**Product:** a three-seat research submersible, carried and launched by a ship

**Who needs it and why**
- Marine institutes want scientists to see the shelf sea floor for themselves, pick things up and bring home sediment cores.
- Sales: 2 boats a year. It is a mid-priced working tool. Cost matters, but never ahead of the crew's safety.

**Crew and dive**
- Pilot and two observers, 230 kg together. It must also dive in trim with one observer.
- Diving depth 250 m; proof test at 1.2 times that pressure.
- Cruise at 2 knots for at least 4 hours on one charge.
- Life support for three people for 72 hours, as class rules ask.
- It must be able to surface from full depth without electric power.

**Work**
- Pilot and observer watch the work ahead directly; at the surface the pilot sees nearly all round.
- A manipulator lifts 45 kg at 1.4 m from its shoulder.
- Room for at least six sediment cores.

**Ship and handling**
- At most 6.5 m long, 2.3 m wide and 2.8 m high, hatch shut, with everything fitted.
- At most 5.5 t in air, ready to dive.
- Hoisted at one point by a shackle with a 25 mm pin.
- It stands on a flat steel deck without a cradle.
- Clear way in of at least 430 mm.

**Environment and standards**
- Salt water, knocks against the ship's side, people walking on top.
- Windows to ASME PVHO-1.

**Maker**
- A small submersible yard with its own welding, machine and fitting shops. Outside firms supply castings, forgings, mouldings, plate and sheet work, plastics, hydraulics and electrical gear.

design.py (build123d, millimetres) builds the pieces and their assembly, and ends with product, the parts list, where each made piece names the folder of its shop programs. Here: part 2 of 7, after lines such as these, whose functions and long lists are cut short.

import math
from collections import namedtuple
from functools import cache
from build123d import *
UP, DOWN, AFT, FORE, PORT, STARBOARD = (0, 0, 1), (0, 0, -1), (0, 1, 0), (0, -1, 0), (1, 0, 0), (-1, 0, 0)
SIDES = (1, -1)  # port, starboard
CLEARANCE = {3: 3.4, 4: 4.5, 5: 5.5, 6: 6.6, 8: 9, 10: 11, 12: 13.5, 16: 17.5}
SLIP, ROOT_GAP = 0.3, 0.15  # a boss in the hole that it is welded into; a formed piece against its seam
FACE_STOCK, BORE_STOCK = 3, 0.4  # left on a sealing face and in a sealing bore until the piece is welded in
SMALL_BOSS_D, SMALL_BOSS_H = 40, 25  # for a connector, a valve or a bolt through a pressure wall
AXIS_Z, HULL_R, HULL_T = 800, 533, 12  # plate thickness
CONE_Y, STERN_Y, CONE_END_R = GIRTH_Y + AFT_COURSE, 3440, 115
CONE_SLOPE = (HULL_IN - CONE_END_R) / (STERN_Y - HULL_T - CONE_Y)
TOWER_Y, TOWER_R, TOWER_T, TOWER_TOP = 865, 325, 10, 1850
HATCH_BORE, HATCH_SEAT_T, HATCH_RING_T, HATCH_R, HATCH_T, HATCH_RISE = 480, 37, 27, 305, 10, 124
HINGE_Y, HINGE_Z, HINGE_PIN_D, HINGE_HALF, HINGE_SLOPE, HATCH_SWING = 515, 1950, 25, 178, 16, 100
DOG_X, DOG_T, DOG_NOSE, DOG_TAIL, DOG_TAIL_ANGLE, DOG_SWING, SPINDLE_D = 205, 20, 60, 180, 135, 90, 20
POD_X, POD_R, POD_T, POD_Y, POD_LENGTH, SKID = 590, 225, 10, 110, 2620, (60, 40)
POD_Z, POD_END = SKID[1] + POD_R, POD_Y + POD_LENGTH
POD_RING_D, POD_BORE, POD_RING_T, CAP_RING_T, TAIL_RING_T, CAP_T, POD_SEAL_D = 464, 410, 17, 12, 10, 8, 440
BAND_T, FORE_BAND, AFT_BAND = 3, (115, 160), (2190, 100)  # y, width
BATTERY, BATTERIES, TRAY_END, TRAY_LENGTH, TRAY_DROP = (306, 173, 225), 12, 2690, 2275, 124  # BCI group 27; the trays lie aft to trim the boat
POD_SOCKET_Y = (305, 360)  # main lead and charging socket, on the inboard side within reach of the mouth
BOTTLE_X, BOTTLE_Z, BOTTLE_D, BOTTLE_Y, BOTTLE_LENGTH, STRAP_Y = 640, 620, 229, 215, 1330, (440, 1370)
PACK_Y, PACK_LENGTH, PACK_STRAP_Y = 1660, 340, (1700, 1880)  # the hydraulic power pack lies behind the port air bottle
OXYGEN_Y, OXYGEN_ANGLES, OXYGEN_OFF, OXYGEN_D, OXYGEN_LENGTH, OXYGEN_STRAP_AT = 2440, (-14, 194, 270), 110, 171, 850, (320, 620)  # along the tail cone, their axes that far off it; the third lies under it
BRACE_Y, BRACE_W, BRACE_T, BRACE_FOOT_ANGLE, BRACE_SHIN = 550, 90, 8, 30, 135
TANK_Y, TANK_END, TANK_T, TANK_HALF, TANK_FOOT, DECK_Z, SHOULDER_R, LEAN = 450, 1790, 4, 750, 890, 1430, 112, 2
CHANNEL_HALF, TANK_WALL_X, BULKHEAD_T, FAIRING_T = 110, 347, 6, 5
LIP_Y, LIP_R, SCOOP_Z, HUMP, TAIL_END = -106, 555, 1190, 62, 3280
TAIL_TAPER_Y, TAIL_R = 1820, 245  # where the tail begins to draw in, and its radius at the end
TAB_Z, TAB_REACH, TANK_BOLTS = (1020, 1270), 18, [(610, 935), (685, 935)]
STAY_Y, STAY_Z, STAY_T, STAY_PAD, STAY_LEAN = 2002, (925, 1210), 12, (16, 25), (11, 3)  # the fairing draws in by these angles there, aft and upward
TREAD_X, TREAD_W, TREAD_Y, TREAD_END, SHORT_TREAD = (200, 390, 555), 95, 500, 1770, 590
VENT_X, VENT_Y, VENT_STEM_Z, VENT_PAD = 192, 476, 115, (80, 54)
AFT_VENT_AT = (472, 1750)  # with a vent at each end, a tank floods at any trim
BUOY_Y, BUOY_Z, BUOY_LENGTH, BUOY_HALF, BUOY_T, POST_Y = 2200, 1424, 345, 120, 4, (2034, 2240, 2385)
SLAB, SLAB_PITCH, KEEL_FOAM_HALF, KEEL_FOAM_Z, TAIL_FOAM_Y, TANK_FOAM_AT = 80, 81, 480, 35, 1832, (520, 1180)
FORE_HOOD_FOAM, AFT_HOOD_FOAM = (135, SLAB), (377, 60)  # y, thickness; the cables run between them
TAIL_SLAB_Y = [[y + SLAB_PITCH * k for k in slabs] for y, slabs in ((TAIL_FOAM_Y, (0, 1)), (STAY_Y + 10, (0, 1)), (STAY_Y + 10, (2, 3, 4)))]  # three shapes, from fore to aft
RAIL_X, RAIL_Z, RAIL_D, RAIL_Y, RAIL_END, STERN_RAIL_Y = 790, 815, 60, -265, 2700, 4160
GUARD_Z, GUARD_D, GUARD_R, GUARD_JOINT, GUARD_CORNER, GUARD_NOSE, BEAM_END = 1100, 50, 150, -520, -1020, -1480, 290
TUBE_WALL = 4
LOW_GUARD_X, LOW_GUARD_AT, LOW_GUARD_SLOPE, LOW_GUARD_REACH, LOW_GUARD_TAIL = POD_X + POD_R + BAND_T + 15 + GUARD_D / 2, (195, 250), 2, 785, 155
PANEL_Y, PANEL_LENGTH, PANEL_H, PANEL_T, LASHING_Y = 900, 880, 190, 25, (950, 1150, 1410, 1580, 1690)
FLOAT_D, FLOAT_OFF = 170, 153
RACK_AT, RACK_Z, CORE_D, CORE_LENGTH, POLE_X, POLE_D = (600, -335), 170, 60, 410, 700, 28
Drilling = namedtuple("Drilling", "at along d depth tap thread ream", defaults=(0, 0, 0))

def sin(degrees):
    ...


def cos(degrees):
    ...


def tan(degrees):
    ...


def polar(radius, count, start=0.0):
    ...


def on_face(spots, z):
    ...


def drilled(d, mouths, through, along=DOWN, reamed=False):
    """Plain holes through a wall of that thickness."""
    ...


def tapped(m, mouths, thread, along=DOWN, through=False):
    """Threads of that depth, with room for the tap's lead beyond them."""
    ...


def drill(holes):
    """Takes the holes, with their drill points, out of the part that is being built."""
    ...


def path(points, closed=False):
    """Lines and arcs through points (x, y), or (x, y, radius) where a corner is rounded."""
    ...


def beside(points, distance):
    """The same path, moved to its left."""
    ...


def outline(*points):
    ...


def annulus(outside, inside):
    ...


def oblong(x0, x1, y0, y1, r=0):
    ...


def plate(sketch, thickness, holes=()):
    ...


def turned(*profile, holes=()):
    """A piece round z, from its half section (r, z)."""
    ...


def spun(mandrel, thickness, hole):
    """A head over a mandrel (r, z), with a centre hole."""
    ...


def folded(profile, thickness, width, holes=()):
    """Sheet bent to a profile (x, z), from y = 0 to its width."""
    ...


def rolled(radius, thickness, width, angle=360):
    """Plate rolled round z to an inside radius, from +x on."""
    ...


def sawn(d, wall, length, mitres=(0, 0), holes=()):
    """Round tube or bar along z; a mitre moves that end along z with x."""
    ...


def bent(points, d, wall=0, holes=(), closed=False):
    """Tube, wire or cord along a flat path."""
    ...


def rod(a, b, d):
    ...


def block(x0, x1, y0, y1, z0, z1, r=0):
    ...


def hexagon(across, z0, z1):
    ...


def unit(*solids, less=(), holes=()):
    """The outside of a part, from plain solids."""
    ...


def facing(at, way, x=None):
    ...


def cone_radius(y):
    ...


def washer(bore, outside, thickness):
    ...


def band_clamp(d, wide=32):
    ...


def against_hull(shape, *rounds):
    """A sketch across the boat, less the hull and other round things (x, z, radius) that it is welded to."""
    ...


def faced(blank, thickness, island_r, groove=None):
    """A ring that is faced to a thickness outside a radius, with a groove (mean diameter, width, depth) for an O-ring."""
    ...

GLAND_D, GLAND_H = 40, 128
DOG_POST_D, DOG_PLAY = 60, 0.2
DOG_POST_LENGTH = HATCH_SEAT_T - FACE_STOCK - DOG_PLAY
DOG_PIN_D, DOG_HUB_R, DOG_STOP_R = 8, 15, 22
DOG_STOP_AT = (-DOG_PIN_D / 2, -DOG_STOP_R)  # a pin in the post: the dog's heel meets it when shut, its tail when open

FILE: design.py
DOG_PIN_WAY = Vector(cos(DOG_TAIL_ANGLE - 90), sin(DOG_TAIL_ANGLE - 90))
GLAND_BORE = drilled(SPINDLE_D, [(0, 0, GLAND_H)], GLAND_H, reamed=True)
DOG_POST_HOLES = drilled(SPINDLE_D, [(0, 0, 0)], DOG_POST_LENGTH, UP, reamed=True) + drilled(DOG_PIN_D, [(*DOG_STOP_AT, 0)], DOG_POST_LENGTH, UP, reamed=True)
DOG_PIN_HOLE = drilled(DOG_PIN_D, [(*tuple(DOG_PIN_WAY * -DOG_HUB_R)[:2], DOG_T / 2)], 3 * DOG_HUB_R, tuple(DOG_PIN_WAY), reamed=True)
DOG_HOLES = drilled(SPINDLE_D, [(0, 0, DOG_T)], DOG_T, reamed=True) + DOG_PIN_HOLE
SPINDLE_HEAD_Z, SPINDLE_HEX, SPINDLE_HEX_H = DOG_T + HATCH_SEAT_T + HATCH_RING_T + GLAND_H, 24, 16  # from the underside of the dog
SPINDLE_SEAL_Z, SPINDLE_TOP = SPINDLE_HEAD_Z - 16, SPINDLE_HEAD_Z + 6 + SPINDLE_HEX_H


def make_dog_gland():  # the spindle's upper bearing, welded through the dish
    return sawn(GLAND_D, 0, GLAND_H, holes=GLAND_BORE)


def make_dog_post():  # its lower bearing
    return sawn(DOG_POST_D, 0, DOG_POST_LENGTH, holes=DOG_POST_HOLES)


def dog_spindle_blank():
    r, seal = SPINDLE_D / 2 - 0.03, SPINDLE_SEAL_Z
    return turned((0, 0), (r - 1, 0), (r, 1), (r, seal - 1.7), (8, seal - 1.7), (8, seal + 1.7), (r, seal + 1.7), (r, SPINDLE_HEAD_Z), (17, SPINDLE_HEAD_Z), (17, SPINDLE_TOP), (0, SPINDLE_TOP))


def make_dog_spindle():  # sealed by an O-ring 16 x 2.5; a 24 mm spanner works the dog from outside
    with BuildPart() as spindle:
        add(dog_spindle_blank())
        with BuildSketch(Plane.XY.offset(SPINDLE_TOP)):
            Circle(SPINDLE_D)
            RegularPolygon(SPINDLE_HEX / 2, 6, major_radius=False, mode=Mode.SUBTRACT)
        extrude(amount=-SPINDLE_HEX_H, mode=Mode.SUBTRACT)
        drill(DOG_PIN_HOLE)
    return spindle.part


DOG_RAMP_AT, DOG_RAMP = (42, 0, DOG_T), 6


def dog_blank():
    half = (DOG_STOP_R - DOG_PIN_D / 2) * sin(DOG_TAIL_ANGLE) - DOG_PIN_D / 2
    with BuildSketch() as sketch:
        Circle(DOG_HUB_R)
        add(outline((0, -28, 2), (DOG_NOSE, -12, 10), (DOG_NOSE, 12, 10), (0, 22), (-12, 12), (0, 0)))
        with Locations(Rot(0, 0, DOG_TAIL_ANGLE) * Pos(DOG_TAIL / 2, 0)):
            SlotCenterToCenter(DOG_TAIL, 2 * half)
        fillet(sketch.vertices().filter_by(lambda corner: corner.X < 0.01 and DOG_HUB_R - 0.01 < Vector(corner).length < 21.9), 4.5)
    return plate(sketch.sketch, DOG_T)


def make_hatch_dog():  # its ramp swings under the hatch seat and draws the hatch onto its seal, with 100 N on the tail
    with BuildPart() as dog:
        add(dog_blank())
        split(bisect_by=Plane(DOG_RAMP_AT, z_dir=(sin(DOG_RAMP), 0, cos(DOG_RAMP))), keep=Keep.BOTTOM)
        drill(DOG_HOLES)
    return dog.part


def make_aerial():  # its mount is raked, so that the whip stands upright
    whip = turned((0, 0), (9, 0), (9, 40), (11, 42), (11, 100), (5, 112), (3, 150), (2, 440), (0, 440))
    return unit(rod((0, 0, -8), (0, 0, 0), 8), turned((0, 0), (14, 0), (14, 22, 4), (0, 22)), Pos(0, 0, 14) * Rot(-HINGE_SLOPE, 0, 0) * whip)


def make_transducer():
    return turned((0, -8), (4, -8), (4, 0), (20, 0), (20, 12), (14, 12), (14, 45), (42, 45), (42, 85, 4), (22, 85), (22, 125, 4), (0, 125))


def make_aerial_bracket():
    shape = outline((-30, 0), (62, 0), (62, 100, 12), (-75, 110, 6), (-75, 92, 6), (-30, 85, 8))
    with BuildSketch() as sketch:
        add(shape)
        with Locations((-5, 35), (-5, 72), (35, 35), (35, 72)):
            Circle(11, mode=Mode.SUBTRACT)
    return plate(sketch.sketch, 6)


# ---------------------------------------------------------------- Battery pods and air bottles

SIDE_BOSS_NECK = 25
POD_SOCKET_HOLES = drilled(SIDE_BOSS_NECK, [(POD_R, 0, y - POD_Y) for y in POD_SOCKET_Y], POD_T + 1, STARBOARD)


def make_pod_shell():
    return sawn(2 * POD_R, POD_T, POD_LENGTH, holes=POD_SOCKET_HOLES)


POD_GROOVE, CROSS_BAR_BOLT, POD_EAR_R = (6.8, 3.9), 188, POD_BORE / 2 - 5  # the groove takes a 5 mm cord; the ears keep the plate's thickness inside this radius
POD_EAR_T, CROSS_BAR_W, CROSS_BAR_T = POD_RING_T + FACE_STOCK, 60, 40
POD_EARS = [(0, s * CROSS_BAR_BOLT) for s in SIDES]
POD_RING_HOLES = tapped(10, on_face(POD_EARS, POD_EAR_T), POD_EAR_T, through=True)
CAP_RING_HOLES = drilled(9, on_face(POD_EARS, CAP_RING_T + FACE_STOCK), CAP_RING_T + FACE_STOCK)  # they hold it on the router
CROSS_BAR_HOLES = drilled(CLEARANCE[10], on_face(POD_EARS, CROSS_BAR_T), CROSS_BAR_T)
DRAW_BOLT_HOLE, CATALYST_HOLE = tapped(12, [(0, 0, CROSS_BAR_T)], CROSS_BAR_T, through=True), tapped(8, [(0, 100, CROSS_BAR_T)], 16)


def eared_ring(thickness):
    with BuildSketch() as plan:
        add(annulus(POD_RING_D, POD_BORE))
        with Locations(*[(0, s * (CROSS_BAR_BOLT + 5)) for s in SIDES]):
            Circle(24)
        fillet(plan.vertices().filter_by(lambda corner: 1 < abs(corner.X) < 24), 5)
    return plate(plan.sketch, thickness + FACE_STOCK)


def make_pod_ring():
    return unit(faced(eared_ring(POD_RING_T), POD_RING_T, POD_EAR_R, (POD_SEAL_D, *POD_GROOVE)), holes=POD_RING_HOLES)


def make_cap_ring():
    return unit(faced(eared_ring(CAP_RING_T), CAP_RING_T, POD_EAR_R), holes=CAP_RING_HOLES)


def make_tail_ring():
    return plate(annulus(POD_RING_D, POD_BORE), TAIL_RING_T)


def make_cross_bar():  # its ends centre the cap; 120 MPa with the draw bolt at its 40 N m
    with BuildSketch() as sketch:
        Rectangle(CROSS_BAR_W, POD_BORE)
        Circle(POD_BORE / 2 - 0.5, mode=Mode.INTERSECT)
    return plate(sketch.sketch, CROSS_BAR_T, CROSS_BAR_HOLES + DRAW_BOLT_HOLE + CATALYST_HOLE)


def make_catalyst():  # burns the batteries' hydrogen to water
    return turned((0, -12), (4, -12), (4, 0), (25, 0), (25, 80, 5), (0, 80))


CAP_IN, POD_TAIL_RISE = POD_R - CAP_T, 115
NOSE_MANDREL = [(0, 0), (CAP_IN, 0, CAP_IN - 21), (CAP_IN, CAP_IN)]
POD_TAIL_MANDREL = [(0, 0), (110, 0, 330), (CAP_IN, 50, 50), (CAP_IN, POD_TAIL_RISE)]


def make_pod_nose():
    return spun(NOSE_MANDREL, CAP_T, SMALL_BOSS_D + SLIP)


def make_pod_tail():
    return spun(POD_TAIL_MANDREL, CAP_T, SMALL_BOSS_D + SLIP)


NOSE_BOSS_HOLE = drilled(12.5, [(0, 0, SMALL_BOSS_H)], SMALL_BOSS_H)
TAPPED_BOSS_HOLE = tapped(16, [(0, 0, SMALL_BOSS_H)], SMALL_BOSS_H, through=True)


def small_boss(holes, high=SMALL_BOSS_H):
    r = SMALL_BOSS_D / 2
    return turned((0, 0), (r, 0), (r, high - 1), (r - 1, high), (0, high), holes=holes)


def make_nose_boss():
    return small_boss(NOSE_BOSS_HOLE)


def make_tapped_boss():
    return small_boss(TAPPED_BOSS_HOLE)


def make_side_boss():  # its neck stands in the pod's wall
    neck, r = (SIDE_BOSS_NECK - SLIP) / 2, SMALL_BOSS_D / 2
    return turned((0, 0), (neck, 0), (neck, POD_T), (r, POD_T), (r, SMALL_BOSS_H), (0, SMALL_BOSS_H), holes=TAPPED_BOSS_HOLE)


BAND_ANGLE = 344  # open below, for the skid


def make_fore_band():
    return rolled(POD_R, BAND_T, FORE_BAND[1], BAND_ANGLE)


def make_aft_band():
    return rolled(POD_R, BAND_T, AFT_BAND[1], BAND_ANGLE)


BAND_PLATE, BAND_PLATE_T, BAND_PLATE_ANGLE, POD_CLAMP_W = 90, 6, 30, 20


def make_band_plate():  # lies on the crown of a band
    return rolled(POD_R + BAND_T, BAND_PLATE_T, BAND_PLATE, BAND_PLATE_ANGLE)


def make_pod_clamp():  # covers the joint between pod and end
    return band_clamp(POD_RING_D, POD_CLAMP_W)


def box_section(wide, high, wall, r):
    with BuildSketch() as sketch:
        RectangleRounded(wide, high, r)
        RectangleRounded(wide - 2 * wall, high - 2 * wall, r - wall, mode=Mode.SUBTRACT)
    return sketch.sketch


SKID_Y, SKID_LENGTH = 280, 2400


def make_skid():
    return plate(box_section(*SKID, 4, 8), SKID_LENGTH)


def make_cradle():
    shape = outline((230, 350), (385, 215), (530, 470), (440, 550))
    return plate(against_hull(shape, (POD_X, POD_Z, POD_R + BAND_T)), 25)


TRAY_HALF, TRAY_T, TRAY_H, TRAY_WING = BATTERY[0] / 2 + 4, 3, 70, 193
TRAY_PROFILE = [(-TRAY_WING, TRAY_H - TRAY_T), (-TRAY_HALF - TRAY_T, TRAY_H - TRAY_T, 3), (-TRAY_HALF - TRAY_T, 0, 6), (TRAY_HALF + TRAY_T, 0, 6), (TRAY_HALF + TRAY_T, TRAY_H - TRAY_T, 3), (TRAY_WING, TRAY_H - TRAY_T)]
RUNNER_D = 30
RUNNER_X = math.sqrt((POD_R - POD_T - RUNNER_D / 2 - 0.02) ** 2 - (TRAY_DROP + RUNNER_D / 2) ** 2)


def make_tray_runner():
    return sawn(RUNNER_D, 2, POD_LENGTH - 20)


TRAY_PLAY, TRAY_GUIDE_LENGTH = 2, 2400
TRAY_GUIDE_X, TRAY_GUIDE_Z = TRAY_WING + TRAY_PLAY, TRAY_H - TRAY_DROP + TRAY_PLAY
TRAY_GUIDE_PROFILE = [(TRAY_HALF + 8, TRAY_GUIDE_Z), (TRAY_GUIDE_X, TRAY_GUIDE_Z, 3), (TRAY_GUIDE_X, -math.sqrt((POD_R - POD_T - 0.03) ** 2 - (TRAY_GUIDE_X + TRAY_T) ** 2))]


def make_tray_guide():  # welded to the shell by its toe; it hooks over the tray's wing, so that the tray can neither slide aside nor lift
    return folded(TRAY_GUIDE_PROFILE, TRAY_T, TRAY_GUIDE_LENGTH)


TRAY_STOP_D, TRAY_STOP_HALF, TRAY_HANDLE_D = 16, 160, 12
TRAY_HANDLE_REACH = TRAY_END - TRAY_LENGTH - (POD_Y - POD_EAR_T) - TRAY_HANDLE_D / 2 - 2
TRAY_HANDLE_PATH = [(-60, 0), (-60, TRAY_HANDLE_REACH, 36), (60, TRAY_HANDLE_REACH, 36), (60, 0)]


def make_tray_stop():
    return sawn(TRAY_STOP_D, 0, 2 * TRAY_STOP_HALF)


def make_tray_end():
    return plate(outline((-TRAY_HALF, TRAY_T, 3.5), (TRAY_HALF, TRAY_T, 3.5), (TRAY_HALF, TRAY_H), (-TRAY_HALF, TRAY_H)), 5)


def make_tray_handle():  # pulls the tray out; when the pod is shut, the cross bar stands in its way
    return bent(TRAY_HANDLE_PATH, TRAY_HANDLE_D)


BATTERY_PITCH, BANK, BOLT_GAP, BATTERY_CASE_H, BATTERY_BAR = BATTERY[1] + 2, 4, 9, BATTERY[2] - 20, (50, 12)  # a stud each side of every four batteries
TERMINAL_X, BATTERY_Y, FUSE_BOX_Y = 110, [103 + BATTERY_PITCH * k + BOLT_GAP * (k // BANK) for k in range(BATTERIES)], TRAY_LENGTH - 68
BATTERY_BOLTS = [(0, BATTERY_Y[0] - (BATTERY_PITCH + BOLT_GAP) / 2 + (BANK * BATTERY_PITCH + BOLT_GAP) * k) for k in range(BATTERIES // BANK + 1)]
BATTERY_BAR_HOLES = drilled(CLEARANCE[8], on_face(BATTERY_BOLTS, BATTERY_BAR[1]), BATTERY_BAR[1])
TRAY_BOLT_HOLES = drilled(CLEARANCE[8], on_face(BATTERY_BOLTS, 0), TRAY_T, UP)
TRAY_FUSE_HOLES = drilled(CLEARANCE[6], [(s * 80, FUSE_BOX_Y, 0) for s in SIDES], TRAY_T, UP)
FUSE_BOX_HOLES = tapped(6, [(h.at[0], 0, 0) for h in TRAY_FUSE_HOLES], 12, UP)


def make_battery_tray():
    return folded(TRAY_PROFILE, TRAY_T, TRAY_LENGTH, TRAY_BOLT_HOLES + TRAY_FUSE_HOLES)


def make_battery_bar():  # holds the batteries down in their tray, 75 clear of their posts
    half = BATTERY_BAR[0] / 2
    return plate(oblong(-half, half, BATTERY_BOLTS[0][1] - 15, BATTERY_BOLTS[-1][1] + 15, 5), BATTERY_BAR[1], BATTERY_BAR_HOLES)


def make_battery():
    w, l, h = BATTERY
    return unit(block(-w / 2, w / 2, -l / 2, l / 2, 0, BATTERY_CASE_H, 8), *[rod((s * TERMINAL_X, 0, BATTERY_CASE_H), (s * TERMINAL_X, 0, h), 18) for s in SIDES])


def make_fuse_box():
    return unit(block(-150, 150, -55, 55, 0, 110, 8), block(-154, 154, -59, 59, 110, 122, 10), holes=FUSE_BOX_HOLES)


ANODE_PAD, ANODE_PAD_T, ANODE_PAD_ANGLE = 60, 10, 15
ANODE_PAD_HOLE = tapped(8, [((POD_R + ANODE_PAD_T) * cos(ANODE_PAD_ANGLE / 2), (POD_R + ANODE_PAD_T) * sin(ANODE_PAD_ANGLE / 2), ANODE_PAD / 2)], ANODE_PAD_T,
                        (-cos(ANODE_PAD_ANGLE / 2), -sin(ANODE_PAD_ANGLE / 2), 0), through=True)


def make_anode_pad():
    return unit(rolled(POD_R, ANODE_PAD_T, ANODE_PAD, ANODE_PAD_ANGLE), holes=ANODE_PAD_HOLE)


def make_anode():
    return turned((0, -9), (4, -9), (4, 0), (32, 0), (28, 9, 5), (12, 12), (0, 12))


def make_relief_valve():
    return unit(rod((0, 0, -20), (0, 0, 0), 16), hexagon(22, 0, 8), rod((0, 0, 8), (0, 0, 28), 20))


def make_air_bottle():
    r = BOTTLE_D / 2
    return turned((0, 0), (r, 0, 95), (r, BOTTLE_LENGTH - 90, 85), (25, BOTTLE_LENGTH - 80), (25, BOTTLE_LENGTH - 50), (16, BOTTLE_LENGTH - 50), (16, BOTTLE_LENGTH), (0, BOTTLE_LENGTH))


def make_bottle_strap():
    return band_clamp(BOTTLE_D)


def make_bottle_saddle():
    shape = outline((450, 590), (585, 540), (585, 715), (490, 750))
    return plate(against_hull(shape, (BOTTLE_X, BOTTLE_Z, BOTTLE_D / 2 + 2)), 12)


PACK_PORTS = [facing((x, -75, 0), DOWN) for x in (62, 32, -25)]  # pressure, return, cable


def make_power_pack():  # motor, pump and tank in one oil-filled can; a diaphragm under its aft cover holds the oil at the sea's pressure
    r, cover = BOTTLE_D / 2, PACK_LENGTH - 40
    can = turned((0, 0), (r, 0, 4), (r, cover, 4), (r - 25, cover), (r - 25, PACK_LENGTH, 12), (0, PACK_LENGTH))
    return unit(can, *[at * unit(hexagon(19, 0, 10), rod((0, 0, 10), (0, 0, PORT_LENGTH), 12)) for at in PACK_PORTS])


def make_oxygen_bottle():  # the three last the crew a dive and three days
    r, top = OXYGEN_D / 2, OXYGEN_LENGTH
    return turned((0, 0), (r, 0, 30), (r, top - 60, 65), (16, top - 55), (16, top - 30), (22, top - 30), (22, top, 4), (0, top))


def make_oxygen_strap():
    return band_clamp(OXYGEN_D)


def make_oxygen_saddle():  # square to the bottle; x runs out from the tail cone
    cone = cone_radius(OXYGEN_Y) * math.hypot(1, CONE_SLOPE) - OXYGEN_STRAP_AT[0] * CONE_SLOPE  # its curvature under the fore strap
    with BuildSketch() as sketch:
        add(oblong(-OXYGEN_OFF - 10, -55, -45, 45))
        Circle(OXYGEN_D / 2 + 2.02, mode=Mode.SUBTRACT)
        with Locations((-OXYGEN_OFF - cone, 0)):
            Circle(cone + 0.02, mode=Mode.SUBTRACT)
    return plate(sketch.sketch, 12)


# ---------------------------------------------------------------- Saddle tanks and fairings

def tank_side(z):
    return TANK_HALF - (z - TANK_FOOT) * tan(LEAN)


TANK_PROFILE = [(TANK_HALF, TANK_FOOT), (tank_side(DECK_Z), DECK_Z, SHOULDER_R), (CHANNEL_HALF, DECK_Z)]
VENT_HOLE = drilled(16.5, [(x, y - TANK_Y, DECK_Z) for x, y in ((VENT_X, VENT_Y), AFT_VENT_AT)], TANK_T)


def make_port_tank_skin():
    return unit(folded(TANK_PROFILE, TANK_T, TANK_END - TANK_Y, VENT_HOLE), less=[rod((0, TOWER_Y - TANK_Y, DECK_Z - 20), (0, TOWER_Y - TANK_Y, DECK_Z + 20), 2 * TOWER_R + 12)])


def make_starboard_tank_skin():
    skin = make_port_tank_skin()
    with BuildPart() as part:
        add(skin.mirror(Plane.YZ))
    return part.part


TANK_WALL_PROFILE = [(TANK_WALL_X, DECK_Z - TANK_T), (TANK_WALL_X, 1250, 60), (560, 960, 60), (560, TANK_FOOT)]
TANK_WALL_LENGTH = TANK_END - TANK_Y - 2 * BULKHEAD_T

TANK_UNION_Y, TANK_UNION_Z = (VENT_Y, VENT_Y + 60), DECK_Z - 45  # air to the fore vent valve, from a pipe that ends just under the deck; pilot oil to the aft one
TANK_UNION_HOLE = drilled(16.5, [(TANK_WALL_X, y - TANK_Y - BULKHEAD_T, TANK_UNION_Z) for y in TANK_UNION_Y], TANK_T, PORT)


def make_port_tank_wall():  # the tank is open to the sea below, between this wall and the skin
    return folded(TANK_WALL_PROFILE, TANK_T, TANK_WALL_LENGTH, TANK_UNION_HOLE)


def make_starboard_tank_wall():
    wall = make_port_tank_wall()
    with BuildPart() as part:
        add(wall.mirror(Plane.YZ))
    return part.part


DECK_FOAM_X = (CHANNEL_HALF + TANK_WALL_X) / 2


def make_deck_foam():
    half = DECK_FOAM_X - CHANNEL_HALF - 3
    return plate(oblong(-half, half, 0, TANK_END - BULKHEAD_T - 3 - TOWER_Y - TOWER_R, 10), SLAB)


BULKHEAD_HOLES = drilled(CLEARANCE[10], on_face(TANK_BOLTS, BULKHEAD_T), BULKHEAD_T)


def make_tank_bulkhead():
    shape = outline(*beside(TANK_PROFILE, TANK_T + 0.02), (CHANNEL_HALF, TANK_FOOT))
    return plate(against_hull(shape, (0, AXIS_Z, HULL_R + 6)), BULKHEAD_T, BULKHEAD_HOLES)


TAB_HOLE = tapped(6, [(0, 0, 12)], 12, through=True)


def make_fairing_tab():
    return plate(oblong(-TAB_REACH, TAB_REACH, -TAB_REACH, TAB_REACH), 12, TAB_HOLE)


def make_tread():
    return plate(oblong(-TREAD_W / 2, TREAD_W / 2, 0, TREAD_END - TREAD_Y, 15), 2)


def make_short_tread():
    return plate(oblong(-TREAD_W / 2, TREAD_W / 2, 0, SHORT_TREAD, 15), 2)


def make_fore_tread():
    with BuildSketch() as sketch:
        add(oblong(TREAD_X[0] - TREAD_W / 2, TREAD_X[0] + TREAD_W / 2, TREAD_Y, TOWER_Y - 100, 15))
        with Locations((0, TOWER_Y)):
            Circle(TOWER_R + 10, mode=Mode.SUBTRACT)
    return plate(sketch.sketch, 2)


VENT_OFF, VENT_BEARING = math.hypot(VENT_X, TOWER_Y - VENT_Y), math.degrees(math.atan2(VENT_X, TOWER_Y - VENT_Y))  # from the tower's axis


def make_vent_valve():  # its pilot cylinder points at the tower
    pilot = rod((0, 0, VENT_STEM_Z), (0, VENT_OFF - TOWER_R - VENT_PAD[1] - SLIP, VENT_STEM_Z), 30)
    return unit(rod((0, 0, -18), (0, 0, 0), 16), hexagon(36, 0, 14), turned((0, 14), (12, 14), (12, 85), (17, 88), (17, 150, 3), (0, 150)), pilot)


def make_vent_pad():
    r, high = VENT_PAD[0] / 2, VENT_PAD[1]
    return turned((0, 0), (r, 0), (r, 7), (r - 1, 8), (18, 8), (16, 14), (9, 14), (9, high - 1), (8, high), (0, high))


AFT_VENT_DEPTH = 90


def make_aft_vent_valve():  # hangs in the tank; the air enters by the slot right under the deck and leaves by the neck
    body = turned((0, -AFT_VENT_DEPTH), (7, -AFT_VENT_DEPTH), (7, -75), (24, -75, 3), (24, 0), (8, 0), (8, 14), (5.5, 14), (5.5, -12), (0, -12))
    return unit(body, less=[block(-25, 25, -5, 5, -12, -3)])


def tank_outline():
    """Points (x, z) from the hull's axis, on the inside of a fairing where it meets the tanks, from port to the crown."""
    side, shoulder, deck = path(beside([(tank_side(AXIS_Z - 80), AXIS_Z - 80), *TANK_PROFILE[1:2], (0, DECK_Z)], FAIRING_T))
    points = [side @ (k / 11) for k in range(11)] + [shoulder @ (k / 4) for k in range(4)] + [deck @ (k / 9) for k in range(10)]
    return [(p.X, p.Y - AXIS_Z) for p in points]


def ease(t):
    t = min(max(t, 0), 1)
    return t * t * (3 - 2 * t)


def fairing_core(sections):
    """The room inside a fairing: a loft through half sections, given as (y, points)."""
    wires = []
    for y, half in sections:
        points = [Vector(x, y, z) for x, z in half + [(-x, z) for x, z in half[-2::-1]]]
        wires.append(Wire([Edge.make_spline(points, parameters=list(range(len(points)))), Edge.make_line(points[-1], points[0])]))
    return Solid.make_loft(wires)


def skin_of(core):
    return max(core.faces(), key=lambda face: face.area)


def fairing(core, wall, y0, y1, holes):
    return unit(Solid.thicken(skin_of(core), wall).to_splines(tolerance=0.02) & block(-1000, 1000, y0, y1, TANK_FOOT - AXIS_Z, 1000), holes=holes)


FAIRING_DRAFT, SEAM, HOOD_T = 2, 1, 4.2  # the hood is drawn deeper than the tail, and thins more


def hood_section(y):
    t, half = (y - LIP_Y) / (TANK_Y - 70 - LIP_Y), []
    for x, z in tank_outline():
        r = math.hypot(x, z)
        crown = 1 - (1 - min(t, 1)) ** 2
        shoulder = 0.45 * crown + 0.55 * ease(t)
        scoop = 0.1 * crown + 0.9 * ease((t - 0.5) / 0.5)  # room for the plane's arms
        full = crown + (shoulder - crown) * ease(x / 550)
        full += (scoop - full) * ease((SCOOP_Z + 70 - AXIS_Z - z) / 170)
        grown = (LIP_R + (r - LIP_R - (TANK_Y - LIP_Y) * tan(FAIRING_DRAFT)) * full + (y - LIP_Y) * tan(FAIRING_DRAFT)) / r
        half.append((x * grown, z * grown + HUMP * crown * (1 - ease(x / 500))))
    return half


@cache
def hood_core():
    y0, y1 = LIP_Y - 20, TANK_Y + 160
    return fairing_core([(y, hood_section(y)) for k in range(22) for y in [y0 + (y1 - y0) * k / 21]])

def tail_section(y):
    tank, wide, high = tank_outline(), tank_side(AXIS_Z) - FAIRING_T, DECK_Z - AXIS_Z - FAIRING_T
    t, draft = max(y - TAIL_TAPER_Y, 0) / (TAIL_END - TAIL_TAPER_Y), (y - TANK_END) * tan(FAIRING_DRAFT)
    w, h = (size - draft - (size - TAIL_R - (TAIL_END - TANK_END) * tan(FAIRING_DRAFT)) * t**power for size, power in ((wide, 1.7), (high, 3.4)))
    roundness = ease(t / 0.85)
    shrink = [1 + (1 / math.hypot(x / wide, z / high) - 1) * roundness for x, z in tank]
    return [(x / wide * w * f, z / high * h * f) for (x, z), f in zip(tank, shrink)]


@cache
def tail_core():
    return fairing_core([(y, tail_section(y)) for k in range(25) for y in [TANK_END - 350 + 80 * k]])


def fairing_foam(section, fill, inboard, foot, thickness=SLAB):
    """A slab between the hull and a fairing."""
    edge = [(fill * x, AXIS_Z + fill * z) for x, z in section]
    with BuildSketch() as sketch:
        add(against_hull(outline(*edge, (0, edge[0][1]))))
        add(oblong(inboard, TANK_HALF, foot, DECK_Z + HUMP), mode=Mode.INTERSECT)
    return plate(sketch.sketch, thickness)


def tail_foam(shape, foot):
    return fairing_foam(tail_section(TAIL_SLAB_Y[shape][-1] + SLAB_PITCH)[::2], 0.993, POST_T, foot)


def make_fore_hood_foam():
    return fairing_foam(hood_section(FORE_HOOD_FOAM[0]), 0.985, 1, 1030, FORE_HOOD_FOAM[1])


def make_aft_hood_foam():  # it clears the tabs, and leaves a way from the deck's channel
    return fairing_foam(hood_section(AFT_HOOD_FOAM[0])[::2], 0.968, 60, 985, AFT_HOOD_FOAM[1])


def make_fore_tail_foam():  # it clears the tank's bolts
    return tail_foam(0, TANK_BOLTS[0][1] + 20)


def make_middle_tail_foam():
    return tail_foam(1, TANK_FOOT + 5)


def make_aft_tail_foam():
    return tail_foam(2, TANK_FOOT + 5)


def fairing_screw_holes(y, deck_x):
    """Two through each side and two through the deck."""
    draft = TAB_REACH * tan(FAIRING_DRAFT)
    mouths = [*[(tank_side(z) - draft, z, 90 - LEAN) for z in TAB_Z], (deck_x, DECK_Z - draft, 0)]
    return [h for s in SIDES for x, z, a in mouths for h in drilled(8, [(s * x, y, z - AXIS_Z)], FAIRING_T + 2, (-s * sin(a), 0, -cos(a)))]


HOOD_HOLES = fairing_screw_holes(TANK_Y - TAB_REACH, 560)
TAIL_HOLES = fairing_screw_holes(TANK_END + TAB_REACH, 400)
HOOD_CABLE_Y = 270
HOOD_CABLE_HOLE = drilled(24, [(0, HOOD_CABLE_Y, DECK_Z + HUMP - AXIS_Z)], 40)
TAIL_POST_HOLES = drilled(24, [(0, y, DECK_Z - AXIS_Z) for y in POST_Y], 50)


def tail_side(z):
    """The inside of the tail fairing at the stays."""
    section = tail_section(STAY_Y)
    (x0, z0), (x1, z1) = next(pair for pair in zip(section, section[1:]) if pair[1][1] > z - AXIS_Z)
    return round(x0 + (x1 - x0) * (z - AXIS_Z - z0) / (z1 - z0), 1)


STAY_WAYS = [Vector(s, *map(tan, STAY_LEAN)).normalized() for s in SIDES]
STAY_MITRE = STAY_WAYS[0].get_angle(Vector(PORT))
STAY_ENDS = [Vector(tail_side(z) - 0.7 - STAY_PAD[1] / cos(STAY_MITRE), STAY_Y, z) for z in STAY_Z]
STAY_PADS = [facing((s * end.X, end.Y, end.Z), lean, lean * cos(STAY_MITRE) - Vector(s, 0, 0)) for s, lean in zip(SIDES, STAY_WAYS) for end in STAY_ENDS]
STAY_PAD_HOLE = tapped(6, [(0, 0, STAY_PAD[1])], 16)
TAIL_STAY_HOLES = [h for pad in STAY_PADS for face in [Plane(Pos(0, 0, -AXIS_Z) * pad).offset(STAY_PAD[1] + FAIRING_T + 0.55)] for h in drilled(8, [tuple(face.origin)], FAIRING_T + 2, tuple(-face.z_dir))]


def make_fairing_stay():  # two arms out from the hull
    (low, _, a), (high, _, b) = STAY_ENDS
    shape = outline((300, a - 12), (low, a - 12), (low, a + 12), (540, a + 12), (385, b - 12), (high, b - 12), (high, b + 12), (300, b + 12))
    return plate(against_hull(shape), STAY_T)


def make_stay_pad():  # mitred, so that it stands square to the fairing
    return sawn(STAY_PAD[0], 0, STAY_PAD[1], (STAY_MITRE, 0), STAY_PAD_HOLE)


Standoff = namedtuple("Standoff", "places length mitre bore holes")
STANDOFF_D, STANDOFF_GAP = 20, 0.9
HOOD_STANDOFFS, TAIL_STANDOFFS = [(110, 90), (110, 52), (60, 17)], [(2560, 27), (3100, 28), (3100, 90)]  # their feet: y, degrees up from port; they carry the free end of each fairing


@cache
def standoff(y, angle):
    """From the hull to the nearest point of the fairing, so that it stands square to it; and its twin to starboard."""
    (core, wall), r = (hood_core(), HOOD_T) if y < TANK_Y else (tail_core(), FAIRING_T), min(HULL_R, cone_radius(y))
    foot, out = Vector(r * cos(angle), y, r * sin(angle)), Vector(cos(angle), CONE_SLOPE * (y > CONE_Y), sin(angle)).normalized()
    run = skin_of(core).closest_points(foot)[0] - foot
    along, mitre, length = run.normalized(), run.get_angle(out), round(run.length - STANDOFF_GAP, 1)
    twins = [[Vector(s * v.X, v.Y, v.Z) for v in (foot, along, along * cos(mitre) - out)] for s in SIDES[:1 + (angle < 90)]]
    holes = [h for at, way, _ in twins for h in drilled(8, [tuple(at + way * (run.length + wall))], wall + 2, tuple(-way))]
    return Standoff([Pos(0, 0, AXIS_Z) * facing(*twin) for twin in twins], length, mitre, tapped(6, [(0, 0, length)], 16), holes)


def standoff_holes(feet):
    return [h for foot in feet for h in standoff(*foot).holes]


def standoff_post(foot):
    s = standoff(*foot)
    return sawn(STANDOFF_D, 0, s.length, (s.mitre, 0), s.bore)


def make_hood_crown_post():
    return standoff_post(HOOD_STANDOFFS[0])


def make_hood_shoulder_post():
    return standoff_post(HOOD_STANDOFFS[1])


def make_hood_side_post():
    return standoff_post(HOOD_STANDOFFS[2])


def make_tail_side_post():
    return standoff_post(TAIL_STANDOFFS[0])


def make_tail_end_post():
    return standoff_post(TAIL_STANDOFFS[1])


def make_tail_crown_post():
    return standoff_post(TAIL_STANDOFFS[2])


def make_hood():
    return fairing(hood_core(), HOOD_T, LIP_Y, TANK_Y - SEAM, HOOD_HOLES + HOOD_CABLE_HOLE + standoff_holes(HOOD_STANDOFFS))


def make_tail_fairing():
    return fairing(tail_core(), FAIRING_T, TANK_END + SEAM, TAIL_END, TAIL_HOLES + TAIL_STAY_HOLES + TAIL_POST_HOLES + standoff_holes(TAIL_STANDOFFS))


POST_HEIGHT, POST_T = BUOY_Z - AXIS_Z - HULL_R, 15
POST_HOLES = tapped(8, [(y, POST_HEIGHT, POST_T / 2) for y in POST_Y], 20, FORE)


def make_deck_post():  # three prongs stand through the fairing
    prongs = [corner for y in POST_Y[::-1] for corner in ((y + POST_T / 2, 35), (y + POST_T / 2, POST_HEIGHT), (y - POST_T / 2, POST_HEIGHT), (y - POST_T / 2, 35))]
    return plate(outline((POST_Y[0] - POST_T / 2, 0), (POST_Y[-1] + POST_T / 2, 0), *prongs[1:-1]), POST_T, POST_HOLES)


BUOY_PROFILE = [(-BUOY_HALF, 125), (-BUOY_HALF, 0, 10), (BUOY_HALF, 0, 10), (BUOY_HALF, 125)]
REEL_AT, BUOY_AT = (52, 72), BUOY_LENGTH - 118  # y, z and y in the bracket
BUOY_BRACKET_HOLES = drilled(CLEARANCE[8], [(0, y - BUOY_Y, BUOY_T) for y in POST_Y[1:]], BUOY_T)
REEL_PIN_HOLES = [h for s in SIDES for h in drilled(CLEARANCE[8], [(s * BUOY_HALF, *REEL_AT)], BUOY_T, (-s, 0, 0))]
BUOY_LATCH_HOLE = drilled(12.5, [(0, BUOY_AT, BUOY_T)], BUOY_T)


def make_buoy_bracket():
    with BuildPart() as bracket:
        add(folded(BUOY_PROFILE, BUOY_T, BUOY_LENGTH, BUOY_BRACKET_HOLES + REEL_PIN_HOLES + BUOY_LATCH_HOLE))
        with BuildSketch(Plane.YZ):
            with Locations((130, 68), (215, 55), (295, 55)):
                Circle(22)
        extrude(amount=BUOY_HALF, both=True, mode=Mode.SUBTRACT)
    return bracket.part


AXLE_D, AXLE_LENGTH = 16, 2 * (BUOY_HALF - BUOY_T) - 0.1
REEL_D, REEL_WALL, REEL_LENGTH, REEL_FLANGE_D, REEL_FLANGE_T, WOUND_D = 40, 3, 216, 112, 6, 100
REEL_SEAT_D, REEL_SEAT_DEPTH = 35, 17
AXLE_HOLES = tapped(8, [(0, 0, AXLE_LENGTH)], 20) + tapped(8, [(0, 0, 0)], 20, UP)


def make_reel_axle():
    return sawn(AXLE_D, 0, AXLE_LENGTH, holes=AXLE_HOLES)


def make_buoy_reel():  # bored at each end for a flange's hub
    r, bore, seat, deep, end = REEL_D / 2, REEL_D / 2 - REEL_WALL, REEL_SEAT_D / 2, REEL_SEAT_DEPTH, REEL_LENGTH
    return turned((seat, 0), (r, 0), (r, end), (seat, end), (seat, end - deep), (bore, end - deep - 1), (bore, deep + 1), (seat, deep))


def make_reel_flange():  # its hub is pressed into the reel and runs on the axle, with 1 of end play
    bore, hub, t = AXLE_D / 2 + 0.25, REEL_SEAT_D / 2 + 0.045, REEL_FLANGE_T
    return turned((bore, -16), (hub - 1, -16), (hub, -14), (hub, 0), (REEL_FLANGE_D / 2, 0), (REEL_FLANGE_D / 2, t), (14, t), (14, t + 1.5), (bore, t + 1.5))


def make_buoy_line():  # 330 m of 2 mm
    return washer(REEL_D, WOUND_D, REEL_LENGTH)


BUOY_RECESS = 14


def make_marker_buoy():  # it lifts 25 N; an M6 insert takes the link of the latch
    return turned((0, BUOY_RECESS + 14), (3, BUOY_RECESS + 14), (3, BUOY_RECESS), (70, BUOY_RECESS), (70, 0), (106, 0), (110, 8), (110, 140, 25), (0, 140))


def make_buoy_latch():  # under the bracket; its coil lets go of the link
    return turned((0, -BUOY_T - 24), (18, -BUOY_T - 24), (18, -BUOY_T), (6, -BUOY_T), (6, 9), (3.55, 9), (3.55, -12), (0, -12))


def make_buoy_link():  # goes up with the buoy
    return turned((0, -11), (3.5, -11), (3.5, BUOY_RECESS), (3, BUOY_RECESS), (3, BUOY_RECESS + 10), (0, BUOY_RECESS + 10))


def make_strobe():
    return turned((0, -14), (4, -14), (4, 0), (16, 0), (16, 95), (30, 100), (30, 112), (18, 125), (12, 185, 6), (0, 185))


# ---------------------------------------------------------------- Rails and guards

OUTRIGGER_T = 12
OUTRIGGER_HOLES = drilled(CLEARANCE[10], on_face(TANK_BOLTS, OUTRIGGER_T), OUTRIGGER_T)


def make_outrigger():  # carries a side rail and a tank
    shape = outline((500, 760), (RAIL_X, RAIL_Z - 35), (RAIL_X, RAIL_Z + 50), (720, 875), (715, 975, 15), (480, 975))
    return plate(against_hull(shape, (RAIL_X, RAIL_Z, RAIL_D / 2)), OUTRIGGER_T, OUTRIGGER_HOLES)


def make_side_rail():
    return sawn(RAIL_D, TUBE_WALL, RAIL_END - RAIL_Y)


STERN_RAIL_PATH = [(RAIL_X, RAIL_END), (RAIL_X, 3620, 180), (430, STERN_RAIL_Y, 180), (-430, STERN_RAIL_Y, 180), (-RAIL_X, 3620, 180), (-RAIL_X, RAIL_END)]


def make_stern_rail():
    return bent(STERN_RAIL_PATH, RAIL_D, TUBE_WALL)


Strut = namedtuple("Strut", "foot head length mitres")


def strut(foot, head, head_mitre=None):
    """A tube between two level faces."""
    run = Vector(head) - Vector(foot)
    lean = run.get_angle(Vector(UP))
    return Strut(Vector(foot), Vector(head), run.length, (lean, lean if head_mitre is None else head_mitre))


def strut_places(s):
    ends = [[Vector(side * p.X, p.Y, p.Z) for p in (s.foot, s.head)] for side in SIDES]
    return [facing(a, b - a, (b - a).cross(Vector(UP)).cross(a - b)) for a, b in ends]


RAIL_TOP, AFT_STRUT_Y = RAIL_Z + RAIL_D / 2, 505
BEAM_MITRE = math.degrees(math.atan2(GUARD_Z - RAIL_TOP, AFT_STRUT_Y - BEAM_END)) / 2
AFT_STRUT = strut((RAIL_X, AFT_STRUT_Y, RAIL_TOP), (RAIL_X, BEAM_END, GUARD_Z), -BEAM_MITRE)
FORE_STRUT = strut((RAIL_X, RAIL_Y + 62, RAIL_TOP), (RAIL_X, -430, GUARD_Z - GUARD_D / 2))
STRUT_FOOT_Y, STRUT_FOOT = POD_END - 60, (56, 60, 12)
STERN_STRUT = strut((POD_X, STRUT_FOOT_Y, POD_Z + POD_R + STRUT_FOOT[2]), (RAIL_X, 2985, RAIL_Z - RAIL_D / 2))


FORE_STRUT_D, COPE_DEPTH = 45, 16


def copes(s, *diameters):
    """The tubes that a strut's foot and head are coped round, as (centre, radius), when the strut is set at its lean."""
    lean, radii = s.mitres[0], [d / 2 + 0.05 for d in diameters]
    ends = [(Vector(), -1), (Vector(sin(lean), 0, cos(lean)) * s.length, 1)]
    return [(end + Vector(0, 0, side * d / 2), r) for (end, side), d, r in zip(ends, diameters, radii)]


def strut_blank(s, d, coped_ends):
    more = COPE_DEPTH / cos(s.mitres[0])
    return unit(Pos(0, 0, -more) * sawn(d, TUBE_WALL, s.length + more * coped_ends, s.mitres))


def coped(s, d, *diameters):
    tubes = [Rot(0, -s.mitres[0], 0) * rod(at - (200, 0, 0), at + (200, 0, 0), 2 * r) for at, r in copes(s, *diameters)]
    return unit(strut_blank(s, d, len(diameters)), less=tubes)


def make_aft_strut():
    return coped(AFT_STRUT, GUARD_D, RAIL_D)


def make_fore_strut():
    return coped(FORE_STRUT, FORE_STRUT_D, RAIL_D, GUARD_D)


def make_stern_strut():
    return sawn(32, 0, STERN_STRUT.length, STERN_STRUT.mitres)


def make_strut_foot():  # spreads the strut's load on the pod
    wide, long, high = STRUT_FOOT
    with BuildSketch() as sketch:
        add(oblong(-wide / 2, wide / 2, POD_R - high, POD_R + high))
        Circle(POD_R + 0.02, mode=Mode.SUBTRACT)
    return plate(sketch.sketch, long)


BRACE_FOOT, BRACE_KNEE = (Vector(POD_X, POD_Z) + Vector(-BRACE_T / 2, POD_R + out).rotate(Axis.Z, -BRACE_FOOT_ANGLE) for out in (0.02, BRACE_SHIN))
BRACE_TOP = Vector(RAIL_X, RAIL_Z) + Vector(RAIL_D / 2 + 0.1, -BRACE_T / 2).rotate(Axis.Z, math.degrees(math.atan2(BRACE_KNEE.Y - RAIL_Z, BRACE_KNEE.X - RAIL_X)))
BRACE_PROFILE = [(BRACE_TOP.X, BRACE_TOP.Y), (BRACE_KNEE.X, BRACE_KNEE.Y, BRACE_T), (BRACE_FOOT.X, BRACE_FOOT.Y)]


def make_rail_brace():  # from the side rail round the air bottle down to the pod
    return folded(BRACE_PROFILE, BRACE_T, BRACE_W)


SLEEVE_D, SLEEVE_LENGTH, SLEEVE_BOLT = 60, 70, 18  # a bolt each side of the joint
SIDE_BEAM_HOLE = drilled(CLEARANCE[8], [(GUARD_D / 2, 0, SLEEVE_BOLT)], GUARD_D, STARBOARD)
UPPER_GUARD_HOLES = drilled(CLEARANCE[8], [(s * RAIL_X, GUARD_JOINT - SLEEVE_BOLT, GUARD_D / 2) for s in SIDES], GUARD_D)
SLEEVE_HOLES = drilled(CLEARANCE[8], [(0, -SLEEVE_D / 2, SLEEVE_LENGTH / 2 + s * SLEEVE_BOLT) for s in SIDES], SLEEVE_D, AFT)


def make_side_beam():
    return sawn(GUARD_D, TUBE_WALL, BEAM_END - GUARD_JOINT, (0, BEAM_MITRE), SIDE_BEAM_HOLE)


GUARD_PATH = [(RAIL_X, GUARD_JOINT), (RAIL_X, GUARD_CORNER, GUARD_R), (0, GUARD_NOSE, GUARD_R), (-RAIL_X, GUARD_CORNER, GUARD_R), (-RAIL_X, GUARD_JOINT)]
GUARD_INSIDE = GUARD_NOSE + GUARD_R * (math.hypot(1, (GUARD_CORNER - GUARD_NOSE) / RAIL_X) - 1) + GUARD_D / 2


def make_upper_guard():
    return bent(GUARD_PATH, GUARD_D, TUBE_WALL, UPPER_GUARD_HOLES)


def make_guard_sleeve():  # its bolts hold the guard in line for welding
    return sawn(SLEEVE_D, 4.9, SLEEVE_LENGTH, holes=SLEEVE_HOLES)


SPACER_D = 16
LOW_GUARD_PATH = [(LOW_GUARD_X, LOW_GUARD_TAIL), (LOW_GUARD_X, -LOW_GUARD_REACH, GUARD_R), (-LOW_GUARD_X, -LOW_GUARD_REACH, GUARD_R), (-LOW_GUARD_X, LOW_GUARD_TAIL)]
LOW_GUARD_HOLES = [h for s in SIDES for h in drilled(SPACER_D, [(s * (LOW_GUARD_X + GUARD_D / 2), y, 0) for y in (-45, 45)], GUARD_D, (-s, 0, 0))]
GUARD_PAD_HOLES = tapped(10, [(y, 0, 15) for y in (-45, 45)], 15, through=True)


def make_lower_guard():
    return bent(LOW_GUARD_PATH, GUARD_D, TUBE_WALL, LOW_GUARD_HOLES)


def make_guard_spacer():  # the screw clamps through it, not through the tube
    return sawn(SPACER_D, 2.5, GUARD_D)


def make_guard_cap():
    return plate(annulus(GUARD_D, 0), 3)


GUARD_CLAMPS, GUARD_CLAMP_W = [(1, 80), (-1, 80), (1, -520)], 24  # side, and place along the lower guard


def make_guard_clamp():
    return band_clamp(GUARD_D, GUARD_CLAMP_W)


GUARD_EYE_Y, BEAM_EYE_Y, EYE_H, EYE_HOLE_Z, EYE_HOLE_D, EYE_T = -795, (-335, -215), 36, 20, 12, 6
GUARD_TIE_X, RAIL_TIE_Y, LOW_TIES = (260, 380), (-145, -40, 245), [(0, 0.4), (0, 0.68), (2, 0.01), (2, 0.42), (2, 0.82)]  # on the lower guard: which straight, and how far along it


def make_guard_eye():  # for a steadying line
    with BuildSketch() as sketch:
        add(outline((-18, 0), (18, 0), (18, EYE_H, 10), (-18, EYE_H, 10)))
        with Locations((0, EYE_HOLE_Z)):
            Circle(EYE_HOLE_D / 2, mode=Mode.SUBTRACT)
    return plate(sketch.sketch, EYE_T)


def make_guard_pad():
    return plate(oblong(-70, 70, -25, 25, 5), 15, GUARD_PAD_HOLES)


CORD_D, LASHING_DROP = 8, PANEL_H - 20
PANEL_HOLES = drilled(CORD_D + 0.5, [(y - PANEL_Y, -LASHING_DROP, PANEL_T) for y in LASHING_Y], PANEL_T)


def make_side_panel():
    return plate(oblong(0, PANEL_LENGTH, -PANEL_H, 0, 8), PANEL_T, PANEL_HOLES)


def lashing(drop, through, around=RAIL_D, cord=CORD_D):
    """A loop of cord round the rail, or another round thing, and through a hole that far from its axis."""
    r, half = (around + cord) / 2, through / 2 + 8
    lean = math.degrees(math.asin(r / math.hypot(half, drop)) - math.atan2(half, drop))
    top = r * tan(45 + lean / 2)
    return bent([(-half, -drop, 5), (half, -drop, 5), (top, r, r - 0.05), (-top, r, r - 0.05)], cord, closed=True)


def make_panel_lashing():
    return lashing(RAIL_D / 2 + LASHING_DROP, PANEL_T)


FLOAT_EYE, FLOAT_LUG_T = 56, 16  # the eye's distance from the rail's axis


def make_ball_float():  # trawl float with one lug, toward -z
    eye, half = FLOAT_EYE - FLOAT_OFF, FLOAT_LUG_T / 2
    lug = [rod((-half, 0, eye), (half, 0, eye), 34), block(-half, half, -17, 17, eye, -70)]
    return unit(Solid.make_sphere(FLOAT_D / 2), rod((0, 0, -2), (0, 0, 2), FLOAT_D + 3), *lug, less=[rod((-half, 0, eye), (half, 0, eye), CORD_D + 0.2)])


def make_float_lashing():
    return lashing(FLOAT_EYE, FLOAT_LUG_T)


POLE_Y, POLE_TOP, POLE_BOLT_Z = RAIL_Y + POLE_D / 2, 905, (790, 850)
RAIL_CAP_HOLES = drilled(CLEARANCE[8], [(POLE_X, z, 10) for z in POLE_BOLT_Z], 10)
POLE_HOLES = tapped(8, [(0, -POLE_D / 2, z - RACK_Z) for z in POLE_BOLT_Z], 18, AFT)
CORE_SPOTS, HOLDER_Z = [(0, 0), *polar(CORE_D + 5, 6)], 300


def make_rail_cap():
    return plate(oblong(POLE_X - 20, RAIL_X + 36, 768, 872, 18), 10, RAIL_CAP_HOLES)


def make_rack_pole():
    return sawn(POLE_D, 0, POLE_TOP - RACK_Z, holes=POLE_HOLES)


POLE_IN_RACK = (POLE_X - RACK_AT[0], POLE_Y - RACK_AT[1])


def make_core_tray():
    return plate(oblong(-102, 135, -105, 112, 30), 4)


def make_core_holder():
    with BuildSketch() as sketch:
        Circle(102)
        SlotCenterPoint((POLE_IN_RACK[0] / 2, POLE_IN_RACK[1] / 2), POLE_IN_RACK, 44)
        with Locations(*CORE_SPOTS):
            Circle(CORE_D / 2 + 0.3, mode=Mode.SUBTRACT)
        with Locations(POLE_IN_RACK):
            Circle(POLE_D / 2 + 0.15, mode=Mode.SUBTRACT)
    return plate(sketch.sketch, 2)


CORE_WALL, CORE_PLUG, CORE_CAP_H = 3, 40, 30
CORE_VENT_D, CORE_VALVE_D, CORE_VALVE_H = 8, 15, 18
CORE_VENT = drilled(CORE_VENT_D, [(0, 0, CORE_CAP_H)], CORE_PLUG + CORE_CAP_H)
CORE_VALVE_SEAT = Drilling((0, 0, CORE_CAP_H), DOWN, CORE_VALVE_D, CORE_VALVE_H + 0.3 * CORE_VALVE_D)


def make_core_tube():
    return sawn(CORE_D, CORE_WALL, CORE_LENGTH)


def make_core_cap():  # the claw grips the tube under the rim, where the solid plug bears its pinch; the water leaves by the vent
    plug, rim = CORE_D / 2 - CORE_WALL - 0.05, CORE_D / 2 + 1
    return turned((0, -CORE_PLUG), (plug - 1, -CORE_PLUG), (plug, 1 - CORE_PLUG), (plug, 0), (rim, 0), (rim, 11), (rim - 1, 12), (20, 12), (20, CORE_CAP_H - 2), (18, CORE_CAP_H), (0, CORE_CAP_H), holes=[*CORE_VENT, CORE_VALVE_SEAT])


def make_core_valve():  # a DN 15 check cartridge, drawn over its seal: it lets the water out, and shuts so that the core comes up with the tube
    r, way = CORE_VALVE_D / 2 + 0.02, CORE_VENT_D / 2
    return turned((way, -CORE_VALVE_H), (r, -CORE_VALVE_H), (r, 0), (way + 1, 0), (way + 1, -8), (0, -8), (0, -12), (way, -12))


LAMP_STEM, LAMP_LUG_H = 80, 132
LAMP_LUG_HOLE = drilled(CLEARANCE[10], [(0, LAMP_LUG_H, 10)], 10)


def make_lamp_lug():
    return plate(outline((-35, 0), (35, 0), (22, LAMP_LUG_H + 23, 20), (-22, LAMP_LUG_H + 23, 20)), 10, LAMP_LUG_HOLE)


def make_lamp():  # it shines along z; its stem points along x
    body = turned((0, -125), (12, -125), (12, -85), (30, -85), (56, -55, 30), (56, 35), (68, 35), (68, 75, 4), (54, 75), (54, 62), (0, 62))
    ribs = [Rot(0, 0, a) * block(66, 71, -5, 5, 40, 70) for a in range(15, 360, 30)]
    return unit(body, *ribs, rod((40, 0, 0), (LAMP_STEM, 0, 0), 34), less=[rod((LAMP_STEM - 22, 0, 0), (LAMP_STEM, 0, 0), 10)])


def make_lamp_glass():
    return turned((0, 62), (54, 62), (54, 70), (25, 80, 60), (0, 80))


VALVE_BRACKET_HOLES = drilled(CLEARANCE[8], [(y, -40, 6) for y in (-45, 45)], 6)
VALVE_Y, VALVE_ROWS, VALVE_HALF, PORT_Z, PORT_LENGTH = -115, (-85, -110, -135, -160, -185), 42, (-7, -29), 16
FORE_PORTS = {"arm slew": 2, "arm lift": 2, "arm elbow": 2, "arm extension": 2, "claw": 1}  # a row each, from the top
AFT_PORTS = {"plane": 2, "vents": 2, "rudder": 2, "supply": 2}
PORTS = {name: [facing((s * VALVE_HALF, row, z), (s, 0, 0), AFT) for z in PORT_Z[:count]] for s, side in ((-1, FORE_PORTS), (1, AFT_PORTS)) for row, (name, count) in zip(VALVE_ROWS, side.items())}
VALVE_HOLES = tapped(8, [(y, -40, 0) for y in (-45, 45)], 18)


def make_valve_bracket():
    return plate(oblong(-70, 150, -60, 0, 4), 6, VALVE_BRACKET_HOLES)


def make_valve_block():  # five sections with eight solenoid valves inboard, their ports fore and aft; a compensator holds the return at the sea's pressure
    stack = [block(-VALVE_HALF, VALVE_HALF, row - 10, row + 10, -40, 6, 3) for row in VALVE_ROWS]
    coils = [rod((s * 22, row, -80), (s * 22, row, -40), 21) for s, rows in ((-1, VALVE_ROWS), (1, VALVE_ROWS[:3])) for row in rows]
    plugs = [Pos(s * 22, row, 0) * hexagon(14, 6, 13) for s in SIDES for row in VALVE_ROWS]
    nipple = unit(hexagon(14, 0, 10), rod((0, 0, 10), (0, 0, PORT_LENGTH), 10))
    compensator = [rod((58, -48, -32), (75, -48, -32), 14), rod((75, -48, -32), (215, -48, -32), 60)]
    return unit(block(-58, 58, -70, -25, -40, 0, 4), block(-22, 22, -195, -60, -40, 0), *stack, *coils, *plugs, *[at * nipple for side in PORTS.values() for at in side], *compensator, holes=VALVE_HOLES)
